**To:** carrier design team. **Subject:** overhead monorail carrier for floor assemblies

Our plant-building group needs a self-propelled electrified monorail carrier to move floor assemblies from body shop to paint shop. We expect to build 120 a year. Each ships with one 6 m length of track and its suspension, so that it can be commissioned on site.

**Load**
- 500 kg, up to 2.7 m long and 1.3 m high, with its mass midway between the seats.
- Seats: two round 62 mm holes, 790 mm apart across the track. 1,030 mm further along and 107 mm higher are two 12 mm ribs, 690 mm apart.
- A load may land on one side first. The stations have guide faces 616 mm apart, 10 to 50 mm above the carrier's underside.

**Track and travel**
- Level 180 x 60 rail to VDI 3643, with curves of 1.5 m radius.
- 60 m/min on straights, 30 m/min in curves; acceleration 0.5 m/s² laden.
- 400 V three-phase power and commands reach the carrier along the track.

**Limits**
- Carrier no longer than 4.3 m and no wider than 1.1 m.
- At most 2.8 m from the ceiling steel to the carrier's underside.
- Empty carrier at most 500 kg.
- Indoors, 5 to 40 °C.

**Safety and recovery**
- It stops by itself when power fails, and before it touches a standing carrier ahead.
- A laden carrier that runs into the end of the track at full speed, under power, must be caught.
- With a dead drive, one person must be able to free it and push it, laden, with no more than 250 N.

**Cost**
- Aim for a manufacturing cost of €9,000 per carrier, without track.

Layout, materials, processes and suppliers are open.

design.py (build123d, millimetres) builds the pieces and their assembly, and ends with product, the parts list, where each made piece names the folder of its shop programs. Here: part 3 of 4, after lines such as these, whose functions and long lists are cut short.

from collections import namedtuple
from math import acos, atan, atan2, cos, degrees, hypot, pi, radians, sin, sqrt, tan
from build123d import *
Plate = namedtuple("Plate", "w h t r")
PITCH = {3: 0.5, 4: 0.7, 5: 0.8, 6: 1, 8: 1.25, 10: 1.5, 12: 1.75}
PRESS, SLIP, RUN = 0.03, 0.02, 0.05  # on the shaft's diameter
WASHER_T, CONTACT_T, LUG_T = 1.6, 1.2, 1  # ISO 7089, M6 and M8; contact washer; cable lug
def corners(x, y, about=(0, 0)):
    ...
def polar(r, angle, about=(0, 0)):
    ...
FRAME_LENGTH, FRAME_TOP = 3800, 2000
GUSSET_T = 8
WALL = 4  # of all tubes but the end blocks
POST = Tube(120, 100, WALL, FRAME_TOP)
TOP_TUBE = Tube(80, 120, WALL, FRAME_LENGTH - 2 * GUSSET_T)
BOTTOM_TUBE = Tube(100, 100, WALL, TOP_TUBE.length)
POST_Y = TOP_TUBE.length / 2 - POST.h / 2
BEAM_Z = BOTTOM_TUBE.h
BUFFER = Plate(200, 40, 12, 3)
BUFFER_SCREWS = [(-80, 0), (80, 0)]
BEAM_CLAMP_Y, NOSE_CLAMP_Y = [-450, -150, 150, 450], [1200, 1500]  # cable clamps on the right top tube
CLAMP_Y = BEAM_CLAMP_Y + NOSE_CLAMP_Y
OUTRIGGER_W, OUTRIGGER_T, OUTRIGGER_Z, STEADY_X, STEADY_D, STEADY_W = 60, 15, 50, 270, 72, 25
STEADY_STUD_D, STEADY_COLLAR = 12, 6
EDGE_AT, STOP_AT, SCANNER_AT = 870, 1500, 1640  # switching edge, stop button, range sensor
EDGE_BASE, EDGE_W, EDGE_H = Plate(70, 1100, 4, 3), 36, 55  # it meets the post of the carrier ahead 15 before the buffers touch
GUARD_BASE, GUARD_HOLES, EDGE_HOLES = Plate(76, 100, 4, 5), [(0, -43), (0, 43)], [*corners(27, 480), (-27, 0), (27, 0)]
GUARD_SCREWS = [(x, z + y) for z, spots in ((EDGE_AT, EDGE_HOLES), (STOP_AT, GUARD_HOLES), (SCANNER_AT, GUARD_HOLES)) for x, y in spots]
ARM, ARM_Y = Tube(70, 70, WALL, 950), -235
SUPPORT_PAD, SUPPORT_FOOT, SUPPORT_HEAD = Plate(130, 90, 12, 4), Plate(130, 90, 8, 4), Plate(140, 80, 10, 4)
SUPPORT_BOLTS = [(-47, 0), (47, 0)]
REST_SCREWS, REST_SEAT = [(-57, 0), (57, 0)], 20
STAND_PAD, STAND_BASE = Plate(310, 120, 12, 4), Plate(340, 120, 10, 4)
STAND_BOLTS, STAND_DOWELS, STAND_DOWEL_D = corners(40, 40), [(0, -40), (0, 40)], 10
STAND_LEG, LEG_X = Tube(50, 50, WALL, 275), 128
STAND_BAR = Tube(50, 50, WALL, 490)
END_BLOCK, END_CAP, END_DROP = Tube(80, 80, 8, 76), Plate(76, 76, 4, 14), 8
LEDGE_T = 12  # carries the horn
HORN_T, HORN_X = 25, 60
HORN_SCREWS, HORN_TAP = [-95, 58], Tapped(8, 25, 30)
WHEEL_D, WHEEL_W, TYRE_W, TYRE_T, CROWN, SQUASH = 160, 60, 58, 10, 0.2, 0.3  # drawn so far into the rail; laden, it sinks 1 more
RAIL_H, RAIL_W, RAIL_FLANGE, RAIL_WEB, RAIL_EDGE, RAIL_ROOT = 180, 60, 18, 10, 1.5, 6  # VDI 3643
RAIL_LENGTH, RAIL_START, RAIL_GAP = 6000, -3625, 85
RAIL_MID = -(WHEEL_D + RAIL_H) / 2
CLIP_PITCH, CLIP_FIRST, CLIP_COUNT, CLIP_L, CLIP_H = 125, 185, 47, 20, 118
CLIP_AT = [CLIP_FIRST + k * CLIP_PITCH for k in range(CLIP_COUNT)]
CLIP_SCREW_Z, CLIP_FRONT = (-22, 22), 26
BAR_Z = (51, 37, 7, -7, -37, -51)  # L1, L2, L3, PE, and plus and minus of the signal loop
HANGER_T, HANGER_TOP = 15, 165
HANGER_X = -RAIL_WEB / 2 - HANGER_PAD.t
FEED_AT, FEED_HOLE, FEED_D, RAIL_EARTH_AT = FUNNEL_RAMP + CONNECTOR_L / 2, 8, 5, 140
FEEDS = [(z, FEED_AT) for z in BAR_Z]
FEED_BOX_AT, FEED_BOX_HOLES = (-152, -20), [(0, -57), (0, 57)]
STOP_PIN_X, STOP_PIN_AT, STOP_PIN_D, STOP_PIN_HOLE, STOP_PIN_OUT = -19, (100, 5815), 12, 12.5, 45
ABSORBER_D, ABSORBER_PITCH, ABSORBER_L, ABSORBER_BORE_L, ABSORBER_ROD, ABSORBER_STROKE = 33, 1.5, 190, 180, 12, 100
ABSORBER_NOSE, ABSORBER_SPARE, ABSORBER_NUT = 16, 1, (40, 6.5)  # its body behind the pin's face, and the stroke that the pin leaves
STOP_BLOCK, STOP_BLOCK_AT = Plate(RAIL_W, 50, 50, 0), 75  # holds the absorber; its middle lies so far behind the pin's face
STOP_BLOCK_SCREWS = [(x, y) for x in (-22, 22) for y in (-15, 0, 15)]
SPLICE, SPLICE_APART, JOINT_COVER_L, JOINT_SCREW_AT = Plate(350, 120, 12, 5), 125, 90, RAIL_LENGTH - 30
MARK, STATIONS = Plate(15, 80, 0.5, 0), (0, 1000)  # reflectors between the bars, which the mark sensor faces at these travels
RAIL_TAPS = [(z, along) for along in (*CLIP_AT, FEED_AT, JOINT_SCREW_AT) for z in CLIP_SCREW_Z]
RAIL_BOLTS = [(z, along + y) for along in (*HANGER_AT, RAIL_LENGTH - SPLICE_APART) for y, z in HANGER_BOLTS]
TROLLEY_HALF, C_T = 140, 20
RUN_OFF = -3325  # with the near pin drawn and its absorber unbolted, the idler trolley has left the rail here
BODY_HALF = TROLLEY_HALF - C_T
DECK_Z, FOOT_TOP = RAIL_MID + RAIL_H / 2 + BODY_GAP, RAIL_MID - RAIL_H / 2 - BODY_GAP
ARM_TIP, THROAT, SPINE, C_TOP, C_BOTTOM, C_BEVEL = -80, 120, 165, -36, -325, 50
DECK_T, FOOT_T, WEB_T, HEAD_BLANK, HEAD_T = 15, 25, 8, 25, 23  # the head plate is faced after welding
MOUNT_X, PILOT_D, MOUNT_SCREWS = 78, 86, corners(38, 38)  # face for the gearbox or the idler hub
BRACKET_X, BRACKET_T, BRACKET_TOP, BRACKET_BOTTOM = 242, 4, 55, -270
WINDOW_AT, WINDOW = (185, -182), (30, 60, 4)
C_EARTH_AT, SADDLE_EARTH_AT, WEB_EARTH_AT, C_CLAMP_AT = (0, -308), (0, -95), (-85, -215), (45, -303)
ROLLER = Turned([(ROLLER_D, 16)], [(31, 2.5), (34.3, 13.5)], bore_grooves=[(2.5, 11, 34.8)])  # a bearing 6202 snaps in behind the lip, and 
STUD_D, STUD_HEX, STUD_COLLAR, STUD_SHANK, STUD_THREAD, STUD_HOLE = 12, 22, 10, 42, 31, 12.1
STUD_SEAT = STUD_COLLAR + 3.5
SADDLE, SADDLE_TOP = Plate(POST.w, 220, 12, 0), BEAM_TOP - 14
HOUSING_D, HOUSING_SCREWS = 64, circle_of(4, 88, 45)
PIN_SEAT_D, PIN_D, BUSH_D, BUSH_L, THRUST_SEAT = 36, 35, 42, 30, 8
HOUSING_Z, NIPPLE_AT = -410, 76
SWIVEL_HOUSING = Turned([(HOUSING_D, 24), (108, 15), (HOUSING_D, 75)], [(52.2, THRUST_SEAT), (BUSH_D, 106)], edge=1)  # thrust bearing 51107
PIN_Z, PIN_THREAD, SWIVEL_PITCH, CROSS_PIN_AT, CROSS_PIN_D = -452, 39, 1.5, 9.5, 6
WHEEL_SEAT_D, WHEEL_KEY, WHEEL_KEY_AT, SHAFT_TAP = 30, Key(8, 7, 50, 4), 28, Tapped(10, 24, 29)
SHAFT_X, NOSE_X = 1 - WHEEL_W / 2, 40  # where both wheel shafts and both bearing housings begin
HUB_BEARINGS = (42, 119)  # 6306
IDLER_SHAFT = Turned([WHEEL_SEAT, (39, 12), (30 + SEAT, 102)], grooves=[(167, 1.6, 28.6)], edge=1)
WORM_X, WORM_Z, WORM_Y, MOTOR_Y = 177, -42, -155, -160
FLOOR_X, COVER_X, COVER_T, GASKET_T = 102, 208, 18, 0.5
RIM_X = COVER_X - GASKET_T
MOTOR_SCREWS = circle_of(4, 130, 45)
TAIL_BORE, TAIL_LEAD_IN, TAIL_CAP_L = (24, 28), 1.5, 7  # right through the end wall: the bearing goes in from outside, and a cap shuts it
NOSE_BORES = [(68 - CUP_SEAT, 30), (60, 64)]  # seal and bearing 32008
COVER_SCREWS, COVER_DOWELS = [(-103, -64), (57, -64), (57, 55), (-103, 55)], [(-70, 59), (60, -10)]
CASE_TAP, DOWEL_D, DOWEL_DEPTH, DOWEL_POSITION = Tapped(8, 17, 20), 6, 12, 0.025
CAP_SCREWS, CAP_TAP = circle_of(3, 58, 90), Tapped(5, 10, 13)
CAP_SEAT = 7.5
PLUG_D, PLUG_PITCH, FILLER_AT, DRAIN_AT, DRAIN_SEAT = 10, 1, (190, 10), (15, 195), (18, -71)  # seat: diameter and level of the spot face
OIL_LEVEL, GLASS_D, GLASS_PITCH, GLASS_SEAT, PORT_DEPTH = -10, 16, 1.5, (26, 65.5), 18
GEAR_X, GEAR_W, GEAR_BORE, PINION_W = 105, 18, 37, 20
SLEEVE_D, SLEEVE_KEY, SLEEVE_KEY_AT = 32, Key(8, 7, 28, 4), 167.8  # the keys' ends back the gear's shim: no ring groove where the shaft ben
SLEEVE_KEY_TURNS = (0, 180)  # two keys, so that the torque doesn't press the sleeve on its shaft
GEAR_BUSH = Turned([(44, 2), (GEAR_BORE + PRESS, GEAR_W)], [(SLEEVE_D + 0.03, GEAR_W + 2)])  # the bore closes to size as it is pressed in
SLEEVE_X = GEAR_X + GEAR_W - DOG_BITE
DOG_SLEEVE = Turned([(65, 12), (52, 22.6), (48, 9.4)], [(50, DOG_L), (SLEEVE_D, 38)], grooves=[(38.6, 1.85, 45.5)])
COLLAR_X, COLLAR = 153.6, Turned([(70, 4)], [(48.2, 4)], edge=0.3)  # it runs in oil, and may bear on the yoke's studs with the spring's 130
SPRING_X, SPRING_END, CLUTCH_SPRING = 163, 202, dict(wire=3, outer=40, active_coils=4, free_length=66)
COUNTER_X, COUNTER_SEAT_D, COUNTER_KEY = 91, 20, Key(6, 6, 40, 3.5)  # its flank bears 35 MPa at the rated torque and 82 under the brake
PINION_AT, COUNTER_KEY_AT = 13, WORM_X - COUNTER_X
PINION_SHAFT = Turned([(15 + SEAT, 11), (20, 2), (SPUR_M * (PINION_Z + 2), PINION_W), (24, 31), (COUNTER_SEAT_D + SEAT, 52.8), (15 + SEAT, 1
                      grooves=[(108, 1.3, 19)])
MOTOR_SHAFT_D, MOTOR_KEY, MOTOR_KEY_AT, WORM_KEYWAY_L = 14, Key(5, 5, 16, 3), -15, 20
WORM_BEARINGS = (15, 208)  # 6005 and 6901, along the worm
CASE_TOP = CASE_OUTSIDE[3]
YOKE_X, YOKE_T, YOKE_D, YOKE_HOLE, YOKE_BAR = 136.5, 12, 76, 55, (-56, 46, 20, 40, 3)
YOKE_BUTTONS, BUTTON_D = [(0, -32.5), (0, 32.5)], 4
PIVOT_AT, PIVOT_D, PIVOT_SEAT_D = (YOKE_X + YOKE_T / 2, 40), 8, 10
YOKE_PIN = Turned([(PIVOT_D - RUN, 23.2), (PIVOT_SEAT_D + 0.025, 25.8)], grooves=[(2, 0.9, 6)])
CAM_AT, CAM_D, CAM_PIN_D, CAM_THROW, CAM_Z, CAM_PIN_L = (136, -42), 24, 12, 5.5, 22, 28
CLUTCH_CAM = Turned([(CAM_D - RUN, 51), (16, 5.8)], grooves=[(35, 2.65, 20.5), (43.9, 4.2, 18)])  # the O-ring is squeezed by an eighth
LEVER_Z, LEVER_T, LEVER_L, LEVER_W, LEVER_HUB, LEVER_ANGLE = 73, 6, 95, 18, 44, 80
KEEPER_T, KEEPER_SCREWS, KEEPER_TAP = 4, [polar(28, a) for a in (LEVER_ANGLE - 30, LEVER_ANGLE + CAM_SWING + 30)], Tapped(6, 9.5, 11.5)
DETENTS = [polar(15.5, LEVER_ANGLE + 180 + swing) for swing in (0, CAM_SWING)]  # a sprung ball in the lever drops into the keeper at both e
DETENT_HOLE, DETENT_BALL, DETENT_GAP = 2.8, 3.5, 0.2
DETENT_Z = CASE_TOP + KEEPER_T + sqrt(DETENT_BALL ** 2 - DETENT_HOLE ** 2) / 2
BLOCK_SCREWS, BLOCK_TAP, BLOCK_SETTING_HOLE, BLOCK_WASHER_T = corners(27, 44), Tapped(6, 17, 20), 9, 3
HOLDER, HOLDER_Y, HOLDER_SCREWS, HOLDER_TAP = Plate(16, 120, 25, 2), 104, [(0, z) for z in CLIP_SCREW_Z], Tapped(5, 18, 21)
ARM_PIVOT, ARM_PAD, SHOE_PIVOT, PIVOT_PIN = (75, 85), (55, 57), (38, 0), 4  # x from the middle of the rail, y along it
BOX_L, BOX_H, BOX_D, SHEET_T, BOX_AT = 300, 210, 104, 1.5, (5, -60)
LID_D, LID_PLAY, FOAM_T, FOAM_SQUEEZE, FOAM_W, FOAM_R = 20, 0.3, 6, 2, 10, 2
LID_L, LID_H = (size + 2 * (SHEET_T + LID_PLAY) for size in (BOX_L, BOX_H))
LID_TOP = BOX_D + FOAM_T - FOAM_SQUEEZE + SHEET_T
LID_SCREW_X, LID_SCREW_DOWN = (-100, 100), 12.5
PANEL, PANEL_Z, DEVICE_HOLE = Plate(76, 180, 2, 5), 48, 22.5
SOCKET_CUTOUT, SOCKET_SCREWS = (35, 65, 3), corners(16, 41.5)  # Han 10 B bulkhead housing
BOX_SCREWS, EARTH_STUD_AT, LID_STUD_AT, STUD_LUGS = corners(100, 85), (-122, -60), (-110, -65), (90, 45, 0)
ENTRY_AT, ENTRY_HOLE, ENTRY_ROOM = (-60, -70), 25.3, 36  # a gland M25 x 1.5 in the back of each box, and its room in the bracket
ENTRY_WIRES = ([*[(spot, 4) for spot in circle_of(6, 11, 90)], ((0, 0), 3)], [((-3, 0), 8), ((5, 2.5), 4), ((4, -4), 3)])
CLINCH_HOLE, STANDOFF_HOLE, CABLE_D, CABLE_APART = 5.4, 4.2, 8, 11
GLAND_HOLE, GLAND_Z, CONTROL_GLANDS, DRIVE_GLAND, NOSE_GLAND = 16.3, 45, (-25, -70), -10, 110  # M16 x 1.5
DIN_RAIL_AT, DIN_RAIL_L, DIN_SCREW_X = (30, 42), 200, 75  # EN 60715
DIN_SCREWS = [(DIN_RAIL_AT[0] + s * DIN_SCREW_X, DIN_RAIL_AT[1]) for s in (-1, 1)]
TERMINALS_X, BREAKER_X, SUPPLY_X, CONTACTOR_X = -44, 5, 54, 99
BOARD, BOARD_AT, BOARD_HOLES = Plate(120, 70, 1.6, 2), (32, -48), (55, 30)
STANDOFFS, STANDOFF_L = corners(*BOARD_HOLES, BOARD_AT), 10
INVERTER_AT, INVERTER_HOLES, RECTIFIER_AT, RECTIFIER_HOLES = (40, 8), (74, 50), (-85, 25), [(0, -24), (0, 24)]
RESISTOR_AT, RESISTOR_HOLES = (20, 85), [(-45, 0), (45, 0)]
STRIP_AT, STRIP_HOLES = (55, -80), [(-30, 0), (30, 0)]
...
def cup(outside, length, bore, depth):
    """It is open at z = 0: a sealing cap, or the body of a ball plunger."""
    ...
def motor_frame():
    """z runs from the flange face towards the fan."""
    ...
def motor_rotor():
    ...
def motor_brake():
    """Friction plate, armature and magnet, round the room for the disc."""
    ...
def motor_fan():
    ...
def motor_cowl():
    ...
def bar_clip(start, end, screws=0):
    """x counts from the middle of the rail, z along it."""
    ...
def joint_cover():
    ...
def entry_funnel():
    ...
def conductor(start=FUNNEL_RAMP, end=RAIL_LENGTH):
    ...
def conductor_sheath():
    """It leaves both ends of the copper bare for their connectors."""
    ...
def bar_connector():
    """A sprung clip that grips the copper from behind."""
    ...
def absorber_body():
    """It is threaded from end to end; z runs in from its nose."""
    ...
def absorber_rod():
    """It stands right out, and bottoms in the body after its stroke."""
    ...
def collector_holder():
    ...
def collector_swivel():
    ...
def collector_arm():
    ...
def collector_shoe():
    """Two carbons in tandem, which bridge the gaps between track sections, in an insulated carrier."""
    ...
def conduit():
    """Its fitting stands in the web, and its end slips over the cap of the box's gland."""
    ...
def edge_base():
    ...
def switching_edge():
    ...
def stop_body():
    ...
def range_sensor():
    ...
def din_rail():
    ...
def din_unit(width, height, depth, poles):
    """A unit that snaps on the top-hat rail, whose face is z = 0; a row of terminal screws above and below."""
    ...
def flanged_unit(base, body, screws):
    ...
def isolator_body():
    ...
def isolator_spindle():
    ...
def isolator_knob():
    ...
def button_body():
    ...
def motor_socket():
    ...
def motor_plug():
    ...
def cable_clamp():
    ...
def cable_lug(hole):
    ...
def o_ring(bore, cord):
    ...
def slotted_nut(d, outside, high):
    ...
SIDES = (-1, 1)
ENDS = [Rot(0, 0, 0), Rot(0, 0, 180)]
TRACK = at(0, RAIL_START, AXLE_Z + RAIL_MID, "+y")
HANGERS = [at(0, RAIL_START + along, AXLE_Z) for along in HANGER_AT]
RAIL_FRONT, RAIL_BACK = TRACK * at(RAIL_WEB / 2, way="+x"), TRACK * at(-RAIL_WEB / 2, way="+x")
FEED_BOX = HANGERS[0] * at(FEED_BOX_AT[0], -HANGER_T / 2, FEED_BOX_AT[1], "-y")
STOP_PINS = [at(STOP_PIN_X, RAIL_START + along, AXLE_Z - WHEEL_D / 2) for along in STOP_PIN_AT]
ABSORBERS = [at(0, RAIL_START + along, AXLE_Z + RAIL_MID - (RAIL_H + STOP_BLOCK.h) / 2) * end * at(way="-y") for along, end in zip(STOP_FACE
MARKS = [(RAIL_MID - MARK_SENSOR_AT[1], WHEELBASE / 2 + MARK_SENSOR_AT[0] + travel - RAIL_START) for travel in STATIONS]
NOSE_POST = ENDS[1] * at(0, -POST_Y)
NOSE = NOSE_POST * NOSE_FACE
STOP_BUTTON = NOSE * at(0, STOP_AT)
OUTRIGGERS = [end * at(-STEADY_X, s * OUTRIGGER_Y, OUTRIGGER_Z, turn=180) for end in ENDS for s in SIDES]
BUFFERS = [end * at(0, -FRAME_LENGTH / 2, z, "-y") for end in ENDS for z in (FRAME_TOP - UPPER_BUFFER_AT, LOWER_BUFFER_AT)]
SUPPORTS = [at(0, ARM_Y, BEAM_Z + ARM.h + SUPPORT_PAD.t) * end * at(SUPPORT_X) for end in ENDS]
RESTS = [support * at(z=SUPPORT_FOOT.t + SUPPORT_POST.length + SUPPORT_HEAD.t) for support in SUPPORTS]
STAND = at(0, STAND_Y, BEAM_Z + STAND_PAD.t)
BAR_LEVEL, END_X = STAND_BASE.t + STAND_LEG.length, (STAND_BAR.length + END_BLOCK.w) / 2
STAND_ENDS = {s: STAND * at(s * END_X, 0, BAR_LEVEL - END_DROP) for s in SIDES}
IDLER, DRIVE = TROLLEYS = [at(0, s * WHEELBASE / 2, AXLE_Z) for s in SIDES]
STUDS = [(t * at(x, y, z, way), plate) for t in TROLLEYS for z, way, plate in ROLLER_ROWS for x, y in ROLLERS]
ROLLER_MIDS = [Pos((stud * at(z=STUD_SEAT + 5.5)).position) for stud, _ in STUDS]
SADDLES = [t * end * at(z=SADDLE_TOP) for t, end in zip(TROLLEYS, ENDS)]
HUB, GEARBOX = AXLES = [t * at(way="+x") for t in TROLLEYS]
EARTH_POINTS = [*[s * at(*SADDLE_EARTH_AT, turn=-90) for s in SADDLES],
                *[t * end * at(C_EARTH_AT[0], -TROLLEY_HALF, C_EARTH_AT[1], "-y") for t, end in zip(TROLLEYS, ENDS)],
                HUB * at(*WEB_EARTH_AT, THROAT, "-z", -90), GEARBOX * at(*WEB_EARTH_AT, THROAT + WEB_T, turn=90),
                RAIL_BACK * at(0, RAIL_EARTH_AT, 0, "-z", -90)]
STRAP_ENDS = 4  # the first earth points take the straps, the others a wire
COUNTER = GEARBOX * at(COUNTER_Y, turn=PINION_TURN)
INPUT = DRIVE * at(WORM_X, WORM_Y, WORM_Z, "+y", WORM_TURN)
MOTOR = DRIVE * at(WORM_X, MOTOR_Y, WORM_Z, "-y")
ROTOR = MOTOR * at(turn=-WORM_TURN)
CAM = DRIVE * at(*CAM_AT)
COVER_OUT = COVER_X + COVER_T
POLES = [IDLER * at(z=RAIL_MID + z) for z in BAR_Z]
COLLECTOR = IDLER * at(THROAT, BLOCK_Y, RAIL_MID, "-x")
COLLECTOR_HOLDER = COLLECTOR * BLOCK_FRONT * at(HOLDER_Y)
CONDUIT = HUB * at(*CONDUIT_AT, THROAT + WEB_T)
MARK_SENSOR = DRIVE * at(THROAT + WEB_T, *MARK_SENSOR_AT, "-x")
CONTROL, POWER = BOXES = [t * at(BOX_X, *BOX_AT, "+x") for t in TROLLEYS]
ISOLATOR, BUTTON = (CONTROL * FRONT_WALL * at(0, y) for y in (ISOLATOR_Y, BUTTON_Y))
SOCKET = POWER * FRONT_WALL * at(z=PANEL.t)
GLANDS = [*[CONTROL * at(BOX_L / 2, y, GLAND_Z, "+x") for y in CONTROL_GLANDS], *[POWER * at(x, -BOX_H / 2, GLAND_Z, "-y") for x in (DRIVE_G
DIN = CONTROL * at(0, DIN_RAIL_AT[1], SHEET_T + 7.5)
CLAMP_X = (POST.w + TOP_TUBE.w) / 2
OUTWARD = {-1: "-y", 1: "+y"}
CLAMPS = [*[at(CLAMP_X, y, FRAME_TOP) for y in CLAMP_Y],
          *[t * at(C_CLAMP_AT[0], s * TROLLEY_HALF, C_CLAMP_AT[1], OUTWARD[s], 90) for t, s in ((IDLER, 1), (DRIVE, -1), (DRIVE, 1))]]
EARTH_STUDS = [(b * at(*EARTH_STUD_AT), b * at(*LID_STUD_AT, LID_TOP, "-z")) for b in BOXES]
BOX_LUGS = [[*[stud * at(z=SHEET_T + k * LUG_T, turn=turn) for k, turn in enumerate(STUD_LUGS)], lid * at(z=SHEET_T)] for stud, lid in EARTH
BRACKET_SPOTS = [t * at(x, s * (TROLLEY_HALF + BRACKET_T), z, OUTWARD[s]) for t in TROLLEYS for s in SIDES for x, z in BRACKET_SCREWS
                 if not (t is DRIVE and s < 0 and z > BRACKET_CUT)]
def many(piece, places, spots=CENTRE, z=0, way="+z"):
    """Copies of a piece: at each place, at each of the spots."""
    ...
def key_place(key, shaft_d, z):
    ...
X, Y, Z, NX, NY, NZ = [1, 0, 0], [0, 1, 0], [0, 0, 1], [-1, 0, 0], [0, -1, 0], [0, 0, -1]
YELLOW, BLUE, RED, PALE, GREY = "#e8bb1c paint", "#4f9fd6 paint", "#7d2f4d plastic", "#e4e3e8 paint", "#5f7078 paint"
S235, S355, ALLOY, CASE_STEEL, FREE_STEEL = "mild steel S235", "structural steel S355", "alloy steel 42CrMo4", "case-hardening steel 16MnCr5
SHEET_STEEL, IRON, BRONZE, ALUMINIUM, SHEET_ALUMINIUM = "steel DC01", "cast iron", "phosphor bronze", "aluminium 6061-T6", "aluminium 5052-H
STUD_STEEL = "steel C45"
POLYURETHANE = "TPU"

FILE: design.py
COLLECTORS = "swing-arm current collector, six poles, twin carbons 25 A, double-insulated leads"
STEADY_ROLLER = "stud roller 72 x 25, M12, polyurethane on sealed ball bearings"
SWITCHING_EDGE = "switching edge 1100 long on a flange, 24 V 1 A, chain of contacts that open under pressure"
EMERGENCY_STOP = "emergency stop button 40 mm on a flange, latching, positive opening, 24 V 3 A"
SHOCK_ABSORBER = "hydraulic shock absorber M33x1.5 without head, self-compensating, stroke 100, 900 J, spring return"
BALL_PLUNGER = "ball spring plunger M6x14, 19 to 28 N, with thread lock"


def point(place, x=0, y=0, z=0):
    return [round(v, 3) for v in (place * Pos(x, y, z)).position]


def run_of(name, count, group=1):
    """The names of the first, second, ... run of so many copies."""
    return [f"{name}-{(group - 1) * count + k + 1}" for k in range(count)]


def each(number, *names):
    return [f"{name}-{number}" for name in names]


def thread(male, d, z0, z1, pitch=None, spot=(0, 0), face=Location()):
    return {"male": male, "d": d, "pitch": pitch or PITCH[d], "from": point(face, *spot, z0), "to": point(face, *spot, z1)}


def made(material, finish, *names, **more):
    return {name: {"folder": name.lower().replace(" ", "_"), "material": material, "finish": finish, **more} for name in names}


def bought(what, finish, material, grams=None, **more):
    return {"bought": what, "finish": finish, "material": material, **({"grams": grams} if grams else {}), **more}


def ring(what):
    return bought(f"retaining ring {what}", "blackened steel", "spring steel", flexible=True)


def bought_key(key):
    return bought(f"parallel key DIN 6885 A {key.w}x{key.h}x{key.length}", "steel", "steel")


def earth_point(n):
    return [f"Cable lug-{n}" if n <= STRAP_ENDS else f"Wire lug-{n - STRAP_ENDS}", *each(n, "Contact washer", "Earth screw")]


def joined(how, *pairs):
    """Each copy on the left of a pair is joined to each on its right."""
    listed = lambda side: [side] if isinstance(side, str) else side
    return [[a, b, how] for left, right in pairs for a in listed(left) for b in listed(right)]


def put(copies, way=None, travel=0, **more):
    return {"put": [copies] if isinstance(copies, str) else copies, **({"from": way, "travel": travel} if way else {}), **more}


def group(name, *steps):
    return {"group": name, "steps": list(steps)}


def joint(name, kind, on, moves, place, axis, **more):
    return {"name": name, "type": kind, "on": on, "moves": moves, "at": point(place), "axis": axis, **more}


def cable(d, finish, *legs):
    """Each leg: a body, a place on it, and points that count from there."""
    stops = [(body, Vector(point(place, *p))) for body, place, *points in legs for p in points]
    ways = [(b[1] - a[1]).normalized() for a, b in zip(stops, stops[1:])]
    spans = [(b[1] - a[1]).length for a, b in zip(stops, stops[1:])]
    ways = [ways[0], *[(u / p + v / q).normalized() for u, v, p, q in zip(ways, ways[1:], spans, spans[1:])], ways[-1]]
    return {"d": d, "finish": finish, "through": [[body, list(p), [round(v, 3) for v in way]] for (body, p), way in zip(stops, ways)]}


SWIVEL_BOW = [(-35, 162, 0), (-75, 225, 4), (-25, 288, 8), (55, 300, 16)]  # x, y and the drop below the clamp
NOSE_BOW = [(0, 165, 9), (-30, 208, 17), (-78, 245, 20), (-76, 290, 20), (-20, 312, 20), (50, 318, 20)]  # it passes under the end stop


def swivel_loop(lane, end, bow=SWIVEL_BOW):
    """A cable's way through the clamp on that end of a trolley, and on in a bow: 400 long, of which the swivel's range takes 305."""
    x, y, z = C_CLAMP_AT[0], TROLLEY_HALF + 7, C_CLAMP_AT[1] - lane * CABLE_APART
    way = [(x + 90, y + 15, z), (x + 40, y + 2, z), (x + 10, y, z), (x - 10, y, z), *[(px, py, z - drop) for px, py, drop in bow]]
    return [(px, end * py, pz) for px, py, pz in way][::end]


def trolley_copies(k):
    return [*run_of("C plate", 2, k), *each(k, "Deck", "Foot", "Head plate", "Web", "Swivel pin", "Swivel nut", "Cross pin", "Thrust shaft washer", "Lid",
                                            "Lid gasket", "Entry nut"),
            *[c for name in ("Roller stud", "Stud nut", "Roller inner ring", "Roller clip") for c in run_of(name, 8, k)],
            *[c for name in ("Mount screw", "Box screw", "Box nut", "Lid screw", "Clinch nut", "Stud lug") for c in run_of(name, 4, k)],
            *[c for name in ("Earth stud", "Earth nut") for c in run_of(name, 2, k)], *each(len(CLAMP_Y) + k, "Cable clamp", "Clamp screw"),
            *earth_point(k + 2), *earth_point(k + 4)]


def trolley_joins(k):
    deck, foot, web = each(k, "Deck", "Foot", "Web")
    box_name = ("Control box-1", "Drive box-1")[k - 1]
    return [*joined("weld", (run_of("C plate", 2, k), [deck, foot, web]), (web, foot), (f"Head plate-{k}", deck)),
            *joined("press", each(k, "Swivel pin", "Foot"), each(k, "Cross pin", "Swivel pin"), (run_of("Swivel bush", 2, k), f"Swivel housing-{k}"),
                    ([*run_of("Clinch nut", 4, k), f"Earth stud-{2 * k - 1}"], box_name), (f"Earth stud-{2 * k}", f"Lid-{k}")),
            *joined("press", (f"Wheel core-{k}", ("Idler shaft-1", "Output shaft-1")[k - 1])), *joined("glue", each(k, "Lid gasket", "Lid"))]


def body_steps(k):
    """A trolley's body is welded and painted, then gets its pin and its rollers."""
    steps = [put(f"Foot-{k}"), put(f"Web-{k}", Z, 30), put(f"C plate-{2 * k - 1}", NY, 30), put(f"Deck-{k}", Z, 40), put(f"C plate-{2 * k}", Y, 30),
             put(f"Head plate-{k}", Z, 40), put(f"Swivel pin-{k}", Z, 520)]
    for row, way, back in ((2 * k - 1, NZ, Z), (2 * k, Z, NZ)):
        into = lambda lift: [[0, 0, lift * way[2]], [-250, 0, 0]]
        steps += [put(run_of("Roller stud", 4, row), path=into(45)), put(run_of("Stud nut", 4, row), back, 160)]
        for n in range(4 * row - 3, 4 * row + 1):
            steps += [put(f"@roller {n}", path=into(45)), put(f"Roller clip-{n}", path=into(20))]
    return steps


def wheel_steps(k):
    return [put(f"Wheel key-{k}", path=[[0, 15, 0], [-150, 0, 0]]), put(each(k, "Wheel core", "Tyre"), NX, 130), put(f"Wheel washer-{k}", NX, 90), put(f"Wheel screw-{k}", NX, 120)]


def box_steps(k, box_name, bracket_name, gland_name, *pressed):
    nuts = run_of("Clinch nut", 4, k)
    return [put(box_name), put(nuts[:2], path=[[0, 0, 10], [30, 0, 0]]), put(nuts[2:], path=[[0, 0, -10], [30, 0, 0]]), put(f"Earth stud-{2 * k - 1}", NX, 20), *pressed,
            put(bracket_name, NX, 20), put(run_of("Box screw", 4, k), X, 130), put(run_of("Box nut", 4, k), NX, 130), put(gland_name, NX, 130),
            *[put(name, X, 120) for name in (f"Entry nut-{k}", *run_of("Stud lug", 4, k)[:3], f"Earth nut-{2 * k - 1}")]]


def earth_steps(n, way):
    return [put(name, way, 50) for name in earth_point(n)]


def bracket_steps(k, front, rear):
    outer, inner = ((NY, Y), (Y, NY))[k - 1]
    return [put(f"@box {k}", X, 160), put(front, NY, 60), put(rear, Y, 60), *earth_steps(k + 2, outer),
            *[put(name, inner, 40) for name in each(len(CLAMP_Y) + k, "Cable clamp", "Clamp screw")]]


def lid_steps(k):
    """The lids go on when the carrier hangs and is wired."""
    screws = run_of("Lid screw", 4, k)
    return [put(f"@lid {k}", X, 40), put(screws[:2], NZ, 20), put(screws[2:], Z, 20)]


if __name__ == "__main__":
    inner_6202, outer_6202 = ball_bearing(15, 35, 11)
    inner_6306, outer_6306 = ball_bearing(30, 72, 19)
    inner_6005, outer_6005 = ball_bearing(25, 47, 12)
    inner_6901, outer_6901 = ball_bearing(12, 24, 6)
    cone_32008, cup_32008 = taper_bearing(40, 68, 19, 65, 57)
    cone_32004, cup_32004 = taper_bearing(20, 42, 15, 40, 34)
    lid_spots = [(b, x, s) for b in BOXES for s in SIDES for x in LID_SCREW_X]

    assembly = Compound(children=[
        TRACK * make_rail(),  # Rail
        *many(make_hanger(), HANGERS, [(0, HANGER_T / 2)], way="-y"),  # Hanger
        *many(make_hanger_pad(), HANGERS, [(HANGER_X, 0)], RAIL_MID, "+x"),  # Hanger pad
        *many(make_hanger_head(), HANGERS, z=HANGER_TOP),  # Hanger head
        *many(hex_bolt(10, 20), [RAIL_FRONT], RAIL_BOLTS),  # Hanger bolt
        *many(bar_clip(-CLIP_L / 2, CLIP_L / 2), [TRACK * at(z=along) for along in CLIP_AT]),  # Bar clip
        *many(pan_screw(5, 30), [TRACK * at(CLIP_FRONT, way="+x")], RAIL_TAPS),  # Clip screw
        *many(conductor_sheath(), [TRACK], [(0, -z) for z in BAR_Z]),  # Conductor sheath
        *many(conductor(), [TRACK], [(0, -z) for z in BAR_Z]),  # Conductor
        *many(bar_connector(), [TRACK * at(z=along) for along in (FEED_AT, RAIL_LENGTH)], [(0, -z) for z in BAR_Z]),  # Bar connector
        TRACK * entry_funnel(),  # Entry funnel
        TRACK * at(z=RAIL_LENGTH) * joint_cover(),  # Joint cover
        RAIL_BACK * at(0, RAIL_LENGTH, -SPLICE.t, turn=90) * make_splice_plate(),  # Splice plate
        *many(round_part((12, 2), (FEED_HOLE, RAIL_WEB), bore=FEED_D, z=-2), [RAIL_BACK], FEEDS),  # Feed grommet
        FEED_BOX * flanged_unit(Plate(70, 130, 4, 3), Plate(70, 100, 55, 3), FEED_BOX_HOLES),  # Feed box
        *many(pan_screw(4, 12), [FEED_BOX], FEED_BOX_HOLES, 4),  # Feed box screw
        *many(round_part((STOP_PIN_D, RAIL_H + STOP_PIN_OUT), (20, 6), (STOP_PIN_D, STOP_PIN_OUT), edge=1), STOP_PINS, z=-RAIL_H - STOP_PIN_OUT),  # Stop pin
        *many(make_stop_block(), ABSORBERS, z=STOP_BLOCK_AT),  # Stop block
        *many(cap_screw(6, 60), [a * at(0, -STOP_BLOCK.h / 2, STOP_BLOCK_AT, "-y") for a in ABSORBERS], STOP_BLOCK_SCREWS),  # Stop block screw
        *many(absorber_body(), ABSORBERS, z=ABSORBER_NOSE),  # Shock absorber
        *many(absorber_rod(), ABSORBERS, z=ABSORBER_NOSE),  # Absorber rod
        *many(slotted_nut(ABSORBER_D, *ABSORBER_NUT), ABSORBERS, z=STOP_BLOCK_AT + STOP_BLOCK.t / 2),  # Absorber nut
        *many(Box(*MARK[:3], align=UP), [RAIL_FRONT], MARKS),  # Track mark

        at(0, -POST_Y) * make_post(),  # Post
        NOSE_POST * make_nose_post(),  # Nose post
        at(-CLAMP_X, 0, FRAME_TOP - TOP_TUBE.h / 2, "-y") * make_top_tube(),  # Top tube
        at(CLAMP_X, 0, FRAME_TOP - TOP_TUBE.h / 2, "-y") * make_cable_tube(),  # Cable tube
        *many(make_bottom_tube(), ENDS, [(-(POST.w + BOTTOM_TUBE.w) / 2, 0)], BOTTOM_TUBE.h / 2, "-y"),  # Bottom tube
        *many(make_upper_gusset(), ENDS, [(0, -FRAME_LENGTH / 2)], FRAME_TOP, "+y"),  # Upper gusset
        *many(make_upper_inner_gusset(), ENDS, [(0, POST.h / 2 - POST_Y)], FRAME_TOP, "+y"),  # Upper inner gusset
        *many(make_lower_gusset(), ENDS, [(0, GUSSET_T - FRAME_LENGTH / 2)], way="-y"),  # Lower gusset
        *many(make_buffer(), BUFFERS),  # Buffer
        *many(countersunk_screw(6, 20), BUFFERS, BUFFER_SCREWS, BUFFER.t),  # Buffer screw
        *many(make_saddle(), SADDLES, z=-SADDLE.t),  # Saddle
        *many(cable_clamp(), CLAMPS),  # Cable clamp
        *many(pan_screw(4, 20), CLAMPS, z=14),  # Clamp screw
        *many(make_outrigger(), OUTRIGGERS),  # Outrigger
        *many(hex_fitting(STEADY_STUD_D, OUTRIGGER_T - 1, 22, STEADY_COLLAR, (17, STEADY_W + 0.5)), OUTRIGGERS, way="-z"),  # Steady stud
        *many(round_part((STEADY_D, STEADY_W), bore=17.1, z=STEADY_COLLAR + 0.5, edge=2), OUTRIGGERS, way="-z"),  # Steady roller
        NOSE * at(0, EDGE_AT) * edge_base(),  # Edge base
        NOSE * at(0, EDGE_AT, EDGE_BASE.t) * switching_edge(),  # Switching edge
        STOP_BUTTON * stop_body(),  # Stop button
        STOP_BUTTON * round_part((18, 12), (40, 12), z=9, edge=2),  # Stop cap
        NOSE * at(0, SCANNER_AT) * range_sensor(),  # Range sensor
        *many(pan_screw(4, 10), [NOSE], GUARD_SCREWS, GUARD_BASE.t),  # Guard screw

        at(0, ARM_Y, BEAM_Z + ARM.h / 2, "+x") * make_cross_arm(),  # Cross arm
        *many(make_arm_cap(), [at(0, ARM_Y) * end for end in ENDS], [(ARM.length / 2, 0)], BEAM_Z + ARM.h / 2, "+x"),  # Arm cap
        *many(make_support_pad(), SUPPORTS, z=-SUPPORT_PAD.t),  # Support pad
        *many(make_support_foot(), SUPPORTS),  # Support foot
        *many(make_support_post(), SUPPORTS, z=SUPPORT_FOOT.t),  # Support post
        *many(make_support_head(), RESTS, z=-SUPPORT_HEAD.t),  # Support head
        *many(hex_bolt(10, 20), SUPPORTS, SUPPORT_BOLTS, SUPPORT_FOOT.t + 2),  # Support bolt
        *many(round_part((20, 2), bore=10.5), SUPPORTS, SUPPORT_BOLTS, SUPPORT_FOOT.t),  # Support washer
        *many(make_rest_block(), RESTS),  # Rest block
        *many(round_part((16, WASHER_T), bore=8.4), RESTS, REST_SCREWS, REST_SEAT),  # Rest washer
        *many(cap_screw(8, 30), RESTS, REST_SCREWS, REST_SEAT + WASHER_T),  # Rest screw
        STAND * at(z=-STAND_PAD.t) * make_stand_pad(),  # Stand pad
        STAND * make_stand_base(),  # Stand base
        *many(hex_bolt(12, 25), [STAND], STAND_BOLTS, STAND_BASE.t + 2.5),  # Stand bolt
        *many(round_part((24, 2.5), bore=13), [STAND], STAND_BOLTS, STAND_BASE.t),  # Stand washer
        *many(round_part((STAND_DOWEL_D, 20), bore=6, edge=0.6), [STAND], STAND_DOWELS, -10),  # Stand dowel
        *many(make_stand_leg(), [STAND], [(-LEG_X, 0), (LEG_X, 0)], STAND_BASE.t),  # Stand leg
        STAND * at(z=BAR_LEVEL + STAND_BAR.h / 2, way="+x") * make_stand_bar(),  # Stand bar
        *many(make_end_block(), STAND_ENDS.values()),  # End block
        *many(make_end_cap(), STAND_ENDS.values(), z=END_BLOCK.length),  # End cap
        *many(make_ledge(), [STAND_ENDS[-1] * Rot(0, 180, 0), STAND_ENDS[1] * at(z=-LEDGE_T)]),  # Ledge
        *many(make_horn(), [end * at(s * HORN_X - HORN_T / 2) for s, end in STAND_ENDS.items()], way="+x"),  # Horn
        *many(cap_screw(8, 35), [end * at(s * HORN_X) for s, end in STAND_ENDS.items()], [(0, y) for y in HORN_SCREWS], -LEDGE_T, "-z"),  # Horn screw

        *many(make_swivel_housing(), TROLLEYS, z=HOUSING_Z),  # Swivel housing
        *many(cap_screw(10, 25), SADDLES, HOUSING_SCREWS),  # Housing screw
        *many(make_swivel_bush(), [t * at(z=z) for t in TROLLEYS for z in (THRUST_SEAT + 1, length_of(SWIVEL_HOUSING) - BUSH_L)], z=HOUSING_Z),  # Swivel bush
        *many(hex_fitting(6, 5.5, 7, 3, (4.5, 2), (6.5, 3), bore=2), TROLLEYS, [(-HOUSING_D / 2, 0)], HOUSING_Z + NIPPLE_AT, "-x"),  # Grease nipple
        *many(make_swivel_pin(), TROLLEYS, z=PIN_Z),  # Swivel pin
        *many(round_part((52, THRUST_SEAT), bore=37, edge=0.5), TROLLEYS, z=HOUSING_Z),  # Thrust housing washer
        *many(round_part((51.8, 4), bore=PIN_D, edge=0.5), TROLLEYS, z=HOUSING_Z - 4),  # Thrust shaft washer
        *many(castle_nut(), TROLLEYS, z=HOUSING_Z - 4, way="-z"),  # Swivel nut
        *many(round_part((CROSS_PIN_D, 45), bore=3.6, z=-22.5, edge=0.4), TROLLEYS, z=PIN_Z + CROSS_PIN_AT, way="+y"),  # Cross pin
        *many(cable_lug(6.4), EARTH_POINTS[:STRAP_ENDS]),  # Cable lug
        *many(cable_lug(6.4), EARTH_POINTS[STRAP_ENDS:]),  # Wire lug
        *many(round_part((12, CONTACT_T), bore=6.1), EARTH_POINTS, z=LUG_T),  # Contact washer
        *many(cap_screw(6, 10), EARTH_POINTS, z=LUG_T + CONTACT_T),  # Earth screw

        *many(make_c_plate(), TROLLEYS, [(0, -BODY_HALF), (0, TROLLEY_HALF)], way="-y"),  # C plate
        *many(make_deck(), TROLLEYS, z=DECK_Z),  # Deck
        *many(make_foot(), TROLLEYS, z=FOOT_TOP - FOOT_T),  # Foot
        *many(make_head_plate(), AXLES, z=MOUNT_X - HEAD_T),  # Head plate
        *many(make_web(), AXLES, z=THROAT),  # Web
        *many(make_roller_stud(), [stud for stud, _ in STUDS], z=-STUD_SHANK),  # Roller stud
        *many(nut(STUD_D, 18, 10.8, 3.6), [stud * at(z=-plate) for stud, plate in STUDS], way="-z"),  # Stud nut

        *many(make_roller(), ROLLER_MIDS, z=length_of(ROLLER) / 2, way="-z"),  # Roller
        *many(inner_6202, ROLLER_MIDS, z=-5.5),  # Roller inner ring
        *many(outer_6202, ROLLER_MIDS, z=-5.5),  # Roller outer ring
        *many(circlip(14.3, 18.5, 1), [stud for stud, _ in STUDS], z=STUD_SEAT + 11),  # Roller clip
        *many(wheel_core(), AXLES, z=-WHEEL_W / 2),  # Wheel core
        *many(tyre(), AXLES),  # Tyre
        *many(parallel_key(WHEEL_KEY), [axle * key_place(WHEEL_KEY, WHEEL_SEAT_D, SHAFT_X + WHEEL_KEY_AT) for axle in AXLES]),  # Wheel key
        *many(round_part((40, 4), bore=10.5), AXLES, z=-WHEEL_W / 2, way="-z"),  # Wheel washer
        *many(hex_bolt(10, 25), AXLES, z=-WHEEL_W / 2 - 4, way="-z"),  # Wheel screw
        *many(cap_screw(8, 35), AXLES, MOUNT_SCREWS, MOUNT_X - HEAD_T, "-z"),  # Mount screw

        HUB * at(z=NOSE_X) * make_idler_hub(),  # Idler hub
        HUB * at(z=SHAFT_X) * make_idler_shaft(),  # Idler shaft
        *many(inner_6306, [HUB * at(z=x) for x in HUB_BEARINGS]),  # Hub inner ring
        *many(outer_6306, [HUB * at(z=x) for x in HUB_BEARINGS]),  # Hub outer ring
        *many(circlip(66, 75, 2.5, 12), [HUB * at(z=HUB_BEARINGS[0] + 19), HUB * at(z=HUB_BEARINGS[1], way="-z")]),  # Hub clip
        HUB * at(z=SHAFT_X + IDLER_SHAFT.grooves[0][0]) * circlip(28.6, 35.5, 1.5),  # Idler shaft clip

        GEARBOX * make_gear_case(),  # Gear case
        GEARBOX * at(z=RIM_X) * make_cover_gasket(),  # Cover gasket
        GEARBOX * at(z=COVER_X) * make_gear_cover(),  # Gear cover
        *many(cap_screw(8, 30), [GEARBOX], COVER_SCREWS, COVER_OUT),  # Cover screw
        *many(round_part((DOWEL_D, 20), edge=0.6), [GEARBOX], COVER_DOWELS, RIM_X - 10),  # Cover dowel
        GEARBOX * at(z=COVER_OUT) * make_cap_gasket(),  # Cap gasket
        GEARBOX * at(z=COVER_OUT + GASKET_T) * make_bearing_cap(),  # Bearing cap
        *many(cap_screw(5, 16), [GEARBOX], CAP_SCREWS, COVER_OUT + GASKET_T + CAP_SEAT),  # Cap screw
        DRIVE * at(*FILLER_AT, CASE_TOP) * hex_fitting(PLUG_D, 8, 13, 5, (8, 2), (11, 6)),  # Breather
        GEARBOX * DRAIN_FACE * screw_plug(),  # Oil plug
        GEARBOX * GLASS_FACE * hex_fitting(GLASS_D, 9, 19, 6, (12, 1)),  # Sight glass
        GEARBOX * TAIL_FACE * at(z=-TAIL_CAP_L - TAIL_LEAD_IN) * cup(TAIL_BORE[0], TAIL_CAP_L, 21, 5),  # Tail cap
        GEARBOX * at(z=SHAFT_X) * make_output_shaft(),  # Output shaft
        GEARBOX * at(z=NOSE_X + 1) * shaft_seal(50, 68, 8),  # Output seal
        GEARBOX * at(z=NOSE_X + NOSE_BORES[0][1] - 19) * cone_32008,  # Nose cone
        GEARBOX * at(z=NOSE_X + NOSE_BORES[0][1] - 19) * cup_32008,  # Nose cup
        GEARBOX * at(z=COVER_OUT, way="-z") * cone_32004,  # Cover cone
        GEARBOX * at(z=COVER_OUT, way="-z") * cup_32004,  # Cover cup
        GEARBOX * at(z=COVER_OUT) * slotted_nut(20, 32, 8.4),  # Shaft nut
        GEARBOX * at(z=GEAR_X) * make_clutch_gear(),  # Clutch gear
        GEARBOX * at(z=GEAR_X - GEAR_BUSH.outside[0][1]) * make_gear_bush(),  # Gear bush
        GEARBOX * at(z=SHAFT_X + SLEEVE_KEY_AT - SLEEVE_KEY.length / 2, way="-z") * round_part((45, 1.5), bore=SLEEVE_D),  # Gear shim
        *many(parallel_key(SLEEVE_KEY), [GEARBOX * at(turn=a) * key_place(SLEEVE_KEY, SLEEVE_D, SHAFT_X + SLEEVE_KEY_AT) for a in SLEEVE_KEY_TURNS]),  # Sleeve key
        GEARBOX * at(z=SLEEVE_X) * make_dog_sleeve(),  # Dog sleeve
        GEARBOX * at(z=COLLAR_X) * make_thrust_collar(),  # Thrust collar
        GEARBOX * at(z=SLEEVE_X + DOG_SLEEVE.grooves[0][0]) * circlip(45.5, 55, 1.75),  # Collar clip
        GEARBOX * at(z=SPRING_X) * make_clutch_spring(),  # Clutch spring
        GEARBOX * at(z=SPRING_END) * make_spring_seat(),  # Spring seat
        COUNTER * at(z=COUNTER_X) * make_pinion_shaft(),  # Pinion shaft
        COUNTER * key_place(COUNTER_KEY, COUNTER_SEAT_D, COUNTER_X + COUNTER_KEY_AT) * parallel_key(COUNTER_KEY),  # Worm wheel key
        COUNTER * at(z=WORM_X) * worm_wheel(),  # Worm wheel
        COUNTER * at(z=COUNTER_X + PINION_SHAFT.grooves[0][0]) * circlip(19, 23.5, 1.2),  # Worm wheel clip
        *many(inner_6202, [COUNTER * at(z=x) for x in (COUNTER_X, COVER_X)]),  # Counter inner ring
        *many(outer_6202, [COUNTER * at(z=x) for x in (COUNTER_X, COVER_X)]),  # Counter outer ring
        INPUT * make_worm(),  # Worm
        INPUT * at(z=1) * shaft_seal(25, 47, 7),  # Input seal
        INPUT * at(z=WORM_BEARINGS[0]) * inner_6005,  # Input inner ring
        INPUT * at(z=WORM_BEARINGS[0]) * outer_6005,  # Input outer ring
        INPUT * at(z=WORM_BEARINGS[0], way="-z") * circlip(23.9, 30, 1.2),  # Worm clip
        INPUT * at(z=WORM_BEARINGS[0], way="-z") * circlip(41, 49.5, 1.75, 10),  # Input clip
        INPUT * at(z=WORM_BEARINGS[1]) * inner_6901,  # Tail inner ring
        INPUT * at(z=WORM_BEARINGS[1]) * outer_6901,  # Tail outer ring
        GEARBOX * at(z=YOKE_X) * make_yoke(),  # Yoke
        *many(round_part((BUTTON_D + PRESS / 2, 6), (6, 5), z=-6, edge=0.8), [GEARBOX], YOKE_BUTTONS, YOKE_X + YOKE_T),  # Yoke stud
        DRIVE * at(*PIVOT_AT, CASE_TOP - length_of(YOKE_PIN)) * make_yoke_pin(),  # Yoke pin
        DRIVE * at(*PIVOT_AT, YOKE_BAR[2] - 0.9) * circlip(6, 12, 0.7, 5.3),  # Yoke clip
        CAM * at(z=CAM_Z) * make_clutch_cam(),  # Clutch cam
        CAM * at(z=CAM_Z + CLUTCH_CAM.grooves[0][0] + 1.3) * o_ring(CLUTCH_CAM.grooves[0][2], 2),  # Cam seal
        CAM * at(z=CASE_TOP) * make_cam_keeper(),  # Cam keeper
        *many(cap_screw(6, 12), [CAM], KEEPER_SCREWS, CASE_TOP + KEEPER_T),  # Keeper screw
        CAM * at(z=LEVER_Z) * make_clutch_lever(),  # Clutch lever
        CAM * at(z=LEVER_Z + LEVER_T) * round_part((18, WASHER_T), bore=6.4),  # Lever washer
        CAM * at(z=LEVER_Z + LEVER_T + WASHER_T) * cap_screw(6, 12),  # Lever screw
        CAM * at(*polar(LEVER_L, LEVER_ANGLE), LEVER_Z + LEVER_T) * round_part((6, 6), (18, 22), z=-6, edge=1),  # Lever knob
        CAM * at(*DETENTS[0], CASE_TOP + KEEPER_T + DETENT_GAP) * cup(6, 14, DETENT_BALL + RUN, 11),  # Detent plunger
        CAM * at(*DETENTS[0], DETENT_Z) * Sphere(DETENT_BALL / 2),  # Detent ball

        MOTOR * motor_frame(),  # Motor frame
        MOTOR * round_part((118, 18), (130, 90), (118, 18), bore=79.6, z=54),  # Motor stator
        ROTOR * motor_rotor(),  # Motor rotor
        ROTOR * key_place(MOTOR_KEY, MOTOR_SHAFT_D, MOTOR_KEY_AT) * parallel_key(MOTOR_KEY),  # Motor key
        MOTOR * motor_brake(),  # Motor brake
        MOTOR * round_part((60, 8), bore=20.4, z=250),  # Motor encoder
        ROTOR * round_part((100, 8), bore=20, z=200.2),  # Brake disc
        ROTOR * motor_fan(),  # Motor fan
        MOTOR * motor_cowl(),  # Motor cowl
        *many(hex_bolt(8, 20), [MOTOR], MOTOR_SCREWS, 10),  # Motor bolt

        COLLECTOR * make_collector_block(),  # Collector block
        *many(round_part((17, BLOCK_WASHER_T), bore=6.4), [COLLECTOR], BLOCK_SCREWS, -WEB_T, "-z"),  # Block washer
        *many(cap_screw(6, 25), [COLLECTOR], BLOCK_SCREWS, -WEB_T - BLOCK_WASHER_T, "-z"),  # Block screw
        COLLECTOR_HOLDER * collector_holder(),  # Collector holder
        *many(cap_screw(5, 40), [COLLECTOR_HOLDER], HOLDER_SCREWS, HOLDER.t),  # Holder screw
        *many(collector_swivel(), POLES, [ARM_PIVOT]),  # Collector swivel
        *many(collector_arm(), POLES),  # Collector arm
        *many(collector_shoe(), POLES),  # Collector shoe
        *many(make_shoe_spring(), POLES, [ARM_PAD], way="+x"),  # Shoe spring
        CONDUIT * conduit(),  # Conduit
        CONDUIT * at(z=-WEB_T, way="-z") * nut(32, 41, 7),  # Conduit nut
        MARK_SENSOR * round_part((18, 70), z=-25, edge=0.5),  # Mark sensor
        *many(nut(18, 24, 4), [MARK_SENSOR * at(z=z) for z in (-4, WEB_T)]),  # Sensor nut

        HUB * at(z=BRACKET_X) * make_idler_bracket(),  # Idler bracket
        GEARBOX * at(z=BRACKET_X) * make_drive_bracket(),  # Drive bracket
        *many(cap_screw(8, 16), BRACKET_SPOTS),  # Bracket screw
        CONTROL * make_control_box(),  # Control box
        POWER * make_drive_box(),  # Drive box
        *many(cap_screw(6, 16), BOXES, BOX_SCREWS, SHEET_T),  # Box screw
        *many(nut(6, 10, 5.2, 1.8), BOXES, BOX_SCREWS, -BRACKET_T, "-z"),  # Box nut
        *many(make_lid(), BOXES, z=LID_TOP, way="-z"),  # Lid
        *many(make_lid_gasket(), BOXES, z=BOX_D - FOAM_SQUEEZE),  # Lid gasket
        *many(pan_screw(4, 8), [b * at(x, s * LID_H / 2, LID_TOP - LID_SCREW_DOWN, OUTWARD[s]) for b, x, s in lid_spots]),  # Lid screw
        *many(round_part((CLINCH_HOLE, 0.9), (7.9, 2), bore=4, z=-0.9),
              [*[b * at(x, s * (BOX_H / 2 - SHEET_T), LID_TOP - LID_SCREW_DOWN, OUTWARD[-s]) for b, x, s in lid_spots],
               *[POWER * FRONT_WALL * at(*spot, -SHEET_T, "-z") for spot in SOCKET_SCREWS]]),  # Clinch nut
        CONTROL * at(*ENTRY_AT, way="-z") * entry_gland(ENTRY_WIRES[0]),  # Collector gland
        POWER * at(*ENTRY_AT, way="-z") * entry_gland(ENTRY_WIRES[1]),  # Signal gland
        *many(nut(25, 32, 6), BOXES, [ENTRY_AT], SHEET_T),  # Entry nut
        DRIVE * at(WINDOW_AT[0], -TROLLEY_HALF, WINDOW_AT[1], "-y") * edge_guard(),  # Edge guard
        *many(round_part((5, 15)), [stud for pair in EARTH_STUDS for stud in pair]),  # Earth stud
        *many(cable_lug(5.3), [lug for lugs in BOX_LUGS for lug in lugs]),  # Stud lug
        *many(nut(5, 8, 4.7, 1.5), [lug for lugs in BOX_LUGS for lug in lugs[2:]], z=LUG_T),  # Earth nut
        *many(hex_fitting(16, 8, 19, 3.5, (15.2, 2), (21.2, 14.5), (17, 5), bore=CABLE_D), [*GLANDS, NOSE_POST * POST_GLAND]),  # Gland
        *many(nut(16, 19, 4), [*[gland * at(z=-SHEET_T) for gland in GLANDS], NOSE_POST * POST_GLAND * at(z=-WALL)], way="-z"),  # Gland nut
        CONTROL * FRONT_WALL * make_switch_panel(),  # Switch panel
        ISOLATOR * at(z=-SHEET_T) * isolator_body(),  # Isolator
        ISOLATOR * isolator_spindle(),  # Isolator spindle
        ISOLATOR * at(z=8) * isolator_knob(),  # Isolator knob
        BUTTON * at(z=PANEL.t) * button_body(),  # Start button
        BUTTON * at(z=PANEL.t + 3) * round_part((24, 4), edge=0.5),  # Button cap
        *many(nut(22, 27, 5), [ISOLATOR * at(z=PANEL.t), BUTTON * at(z=-SHEET_T, way="-z")]),  # Device nut
        CONTROL * at(*DIN_RAIL_AT, SHEET_T) * din_rail(),  # Mounting rail
        *many(pan_screw(4, 6), [CONTROL], DIN_SCREWS, SHEET_T + 1),  # Mounting rail screw
        DIN * at(TERMINALS_X) * din_unit(36, 50, 42, 6),  # Terminal block
        DIN * at(BREAKER_X) * din_unit(54, 84, 68, 3),  # Circuit breaker
        DIN * at(SUPPLY_X) * din_unit(36, 90, 84, 4),  # Power supply
        DIN * at(CONTACTOR_X) * din_unit(45, 58, 66, 5),  # Contactor
        *many(round_part((STANDOFF_HOLE, STANDOFF_L), bore=3), [CONTROL], STANDOFFS),  # Standoff
        CONTROL * at(*BOARD_AT, STANDOFF_L) * make_control_board(),  # Control board
        *many(pan_screw(3, 6), [CONTROL], STANDOFFS, STANDOFF_L + BOARD.t),  # Board screw
        POWER * at(*INVERTER_AT, SHEET_T) * flanged_unit(Plate(160, 120, 4, 3), Plate(134, 120, 88, 3), corners(*INVERTER_HOLES)),  # Inverter
        POWER * at(*RECTIFIER_AT, SHEET_T) * flanged_unit(Plate(30, 60, 4, 3), Plate(30, 36, 28, 3), RECTIFIER_HOLES),  # Brake rectifier
        POWER * at(*RESISTOR_AT, SHEET_T) * flanged_unit(Plate(100, 30, 4, 3), Plate(80, 30, 13, 3), RESISTOR_HOLES),  # Braking resistor
        POWER * at(*STRIP_AT, SHEET_T) * flanged_unit(Plate(70, 24, 4, 3), Plate(48, 24, 20, 3), STRIP_HOLES),  # Terminal strip
        *many(pan_screw(4, 10), [POWER], DRIVE_UNIT_SCREWS, SHEET_T + 4),  # Unit screw
        POWER * FRONT_WALL * make_socket_panel(),  # Socket panel
        SOCKET * motor_socket(),  # Motor socket
        SOCKET * at(z=24) * motor_plug(),  # Motor plug
        *many(pan_screw(4, 10), [SOCKET], SOCKET_SCREWS, 4),  # Socket screw
    ])

    top_tubes, bottom_tubes = ["Top tube-1", "Cable tube-1"], run_of("Bottom tube", 2)
    bracket_screws, buffer_screws = run_of("Bracket screw", len(BRACKET_SPOTS)), run_of("Buffer screw", 8)
    both, bars, rollers, hangers = (1, 2), range(1, len(BAR_Z) + 1), range(1, len(STUDS) + 1), range(1, len(HANGERS) + 1)
    rail_units = each(1, "Terminal block", "Circuit breaker", "Power supply", "Contactor")
    posts, steadies = ["Post-1", "Nose post-1"], range(1, len(OUTRIGGERS) + 1)
    nose_clamp, clip_screws = each(len(CLAMPS), "Cable clamp", "Clamp screw"), run_of("Clip screw", len(RAIL_TAPS))
    collectors = ["Collector holder-1", *[c for n in bars for c in each(n, "Collector swivel", "Collector arm", "Collector shoe")]]
    off_rail = {"travel": RUN_OFF}
    out_of_box = lambda *first: [list(first), [130, 0, 0]]
    in_control = lambda *points: ("idler trolley", CONTROL, *points)
    in_power = lambda *points: ("drive trolley", POWER, *points)
    in_entry = lambda k, wire: [(ENTRY_AT[0] + ENTRY_WIRES[k][wire][0][0], ENTRY_AT[1] + ENTRY_WIRES[k][wire][0][1], z) for z in (-32, -24, 9, 15)]
    in_gland = lambda k: [(BOX_L / 2 + x, CONTROL_GLANDS[k], GLAND_Z) for x in (-15, -8, 22, 35)]
    trolleys = ("idler trolley", "drive trolley")
    from_lug = lambda k, lug: (trolleys[k], lug, (20, 0, 2.5), (28, 0, 3.5))
    to_lug = lambda k, lug: (trolleys[k], lug, (28, 0, 3.5), (20, 0, 2.5))
    into_plug = lambda name: [(PLUGS[name][0] + BOARD_AT[0], PLUGS[name][1] + BOARD_AT[1], STANDOFF_L + BOARD.t + z) for z in (20, 6)]
    on_beam = lambda s, clamps=BEAM_CLAMP_Y: ("frame", at(CLAMP_X + s * CABLE_APART, 0, FRAME_TOP + 7), *[(0, y + dy, 0) for y in clamps for dy in (-10, 10)])
    in_conduit = lambda wire: ("idler trolley", CONDUIT, *[(*ENTRY_WIRES[0][wire][0], z) for z in (-24, -10)])
    to_feed_box = lambda x, out: ("track", FEED_BOX, (x, -105, out + 25), (x, -70, out), (x, -50, out))

    product = {
        "name": "Electrified monorail carrier",
        "yearly": 120,
        "pieces": {
            **made("aluminium 6063-T6", "aluminium", "Rail"),
            **made(S235, PALE, "Hanger", "Hanger pad", "Hanger head"),
            **made(S235, YELLOW, "Post", "Nose post", "Top tube", "Cable tube", "Bottom tube", "Upper gusset", "Upper inner gusset", "Lower gusset",
                   "Outrigger", "Saddle", "Cross arm", "Arm cap", "Support pad", "Stand pad"),
            **made(S235, BLUE, "Support foot", "Support post", "Support head", "Stand base", "Stand leg", "Stand bar", "End block", "End cap", "Ledge",
                   "Idler bracket", "Drive bracket"),
            **made(S355, BLUE, "C plate", "Deck", "Foot", "Head plate", "Web"),
            **made("acetal (POM)", "#9d97a5 plastic", "Buffer"),
            **made("PA6", RED, "Rest block", "Horn"),
            **made("acetal (POM)", "#3a3a40 plastic", "Roller"),
            **made("phenolic laminate", "#6b3f22 plastic", "Collector block"),
            **made(ALUMINIUM, "aluminium", "Bearing cap"),
            **made(S355, "zinc steel", "Swivel housing", "Idler hub", "Cam keeper", "Clutch lever", "Splice plate", "Stop block"),
            **made(S355, "steel", "Yoke"),
            **made(STUD_STEEL, "zinc steel", "Roller stud", threads=[thread(True, STUD_D, 0, STUD_THREAD)]),
            **made(FREE_STEEL, "steel", "Spring seat"),
            **made(ALLOY, "steel", "Swivel pin", "Idler shaft", "Output shaft", "Dog sleeve", "Clutch cam", "Yoke pin"),
            **made(CASE_STEEL, "steel", "Clutch gear", "Pinion shaft", "Worm"),
            **made(BRONZE, "bronze", "Swivel bush", "Gear bush", "Thrust collar"),
            **made(IRON, GREY, "Gear case", "Gear cover"),
            **made("card", "#4f7a55 plastic", "Cover gasket", "Cap gasket"),  # oil-proof gasket paper
            **made("spring steel", "steel", "Clutch spring", "Shoe spring"),
            **made(SHEET_STEEL, PALE, "Control box", "Drive box", "Lid"),
            **made("foam", "black rubber", "Lid gasket"),  # closed-cell EPDM
            **made(SHEET_ALUMINIUM, "aluminium", "Switch panel", "Socket panel"),
            **made("FR4", "green", "Control board"),

            **{name: {"bought": size} for name, size in {
                "Hanger bolt": "ISO4017 M10x20", "Clamp screw": "ISO7045 M4x20", "Support bolt": "ISO4017 M10x20",
                "Support washer": "ISO7089 M10", "Rest screw": "ISO4762 M8x30", "Stand bolt": "ISO4017 M12x25", "Stand washer": "ISO7089 M12",
                "Horn screw": "ISO4762 M8x35", "Housing screw": "ISO4762 M10x25", "Earth screw": "ISO4762 M6x10", "Stud nut": "ISO7040 M12",
                "Roller inner ring": "BEARING 6202", "Roller outer ring": "BEARING 6202", "Wheel screw": "ISO4017 M10x25", "Mount screw": "ISO4762 M8x35",
                "Cover screw": "ISO4762 M8x30", "Cover dowel": "ISO2338 6x20", "Cap screw": "ISO4762 M5x16", "Counter inner ring": "BEARING 6202",
                "Counter outer ring": "BEARING 6202", "Input inner ring": "BEARING 6005", "Input outer ring": "BEARING 6005", "Tail inner ring": "BEARING 6901",
                "Tail outer ring": "BEARING 6901", "Yoke clip": "DIN6799 6", "Cam seal": "ORING 20.5x2", "Keeper screw": "ISO4762 M6x12",
                "Lever screw": "ISO4762 M6x12", "Motor bolt": "ISO4017 M8x20", "Block screw": "ISO4762 M6x25", "Holder screw": "ISO4762 M5x40",
                "Box screw": "ISO4762 M6x16", "Box nut": "ISO7040 M6", "Lid screw": "ISO7045 M4x8", "Clinch nut": "CLINCH M4",
                "Earth stud": "STUD M5x15", "Earth nut": "ISO7040 M5", "Gland": "GLAND M16", "Mounting rail screw": "ISO7045 M4x6", "Standoff": "STANDOFF M3x10",
                "Board screw": "ISO7045 M3x6", "Unit screw": "ISO7045 M4x10", "Socket screw": "ISO7045 M4x10", "Rest washer": "ISO7089 M8",
                "Guard screw": "ISO7045 M4x10", "Feed box screw": "ISO7045 M4x12", "Stop block screw": "ISO4762 M6x60"}.items()},
            "Buffer screw": {"bought": "ISO10642 M6x20", "finish": "zinc steel"},
            "Bracket screw": {"bought": "ISO4762 M8x16", "finish": "zinc steel"},
            "Clip screw": {"bought": "ISO7045 M5x30", "finish": "brass"},  # steel with yellow zinc
            "Bar clip": bought("snap-in hanger clip for six conductor bars", "black plastic", "PA6"),
            "Conductor sheath": bought("insulated conductor bar 690 V 100 A, 6 m", "#8d9088 plastic", "PVC"),
            "Conductor": bought("insulated conductor bar 690 V 100 A, 6 m", "copper", "copper"),
            "Bar connector": bought("spring clip connector for conductor bars, 100 A, with feed tab", "copper", "copper"),
            "Entry funnel": bought("entry funnel with end feed for six conductor bars", "black plastic", "PA6"),
            "Joint cover": bought("joint cover for six conductor bars", "black plastic", "PA6"),
            "Feed grommet": bought("push-in grommet 5 x 8 x 10", "black rubber", "rubber EPDM"),
            "Feed box": bought("terminal box with glands, seven ways, 500 V 32 A", "grey plastic", "PC", 220),
            "Stop pin": bought("locking pin 12 x 225 with collar", "zinc steel", "steel"),
            "Shock absorber": bought(SHOCK_ABSORBER, "blackened steel", "steel", 750, threads=[thread(True, ABSORBER_D, 0, ABSORBER_L, ABSORBER_PITCH)]),
            "Absorber rod": bought(SHOCK_ABSORBER, "chrome", "steel"),
            "Absorber nut": bought("slotted lock nut M33x1.5", "blackened steel", "steel", threads=[thread(False, ABSORBER_D, 0, ABSORBER_NUT[1], ABSORBER_PITCH)]),
            "Track mark": bought("self-adhesive reflective tape 15 x 80", "#d8d8dc plastic", "PET"),
            "Steady stud": bought(STEADY_ROLLER, "zinc steel", "steel", threads=[thread(True, STEADY_STUD_D, 0, 1 - OUTRIGGER_T)]),
            "Steady roller": bought(STEADY_ROLLER, "#a8502f plastic", POLYURETHANE, 260),
            "Edge base": bought(SWITCHING_EDGE, "aluminium", "aluminium"),
            "Switching edge": bought(SWITCHING_EDGE, "black rubber", "rubber EPDM", 800),
            "Stop button": bought(EMERGENCY_STOP, "#e8bb1c plastic", "PA6", 80),
            "Stop cap": bought(EMERGENCY_STOP, "#c0281e plastic", "PA6", 15),
            "Cable clamp": bought("twin cable clamp 2 x 8", "black plastic", "PA6"),
            "Cable lug": bought("ring cable lug 6 mm2, M6", "tin", "copper"),
            "Wire lug": bought("ring cable lug 2.5 mm2, M6", "tin", "copper"),
            "Stud lug": bought("ring cable lug 2.5 mm2, M5", "tin", "copper"),
            "Contact washer": bought("serrated contact washer NF E 25-511 M6", "zinc steel", "spring steel"),
            "Grease nipple": bought("grease nipple DIN 71412 A M6", "zinc steel", "steel", threads=[thread(True, 6, 0, -5.5)]),
            "Thrust housing washer": bought("thrust ball bearing 51107", "steel", "steel", 50),
            "Thrust shaft washer": bought("thrust ball bearing 51107", "steel", "steel", 30),
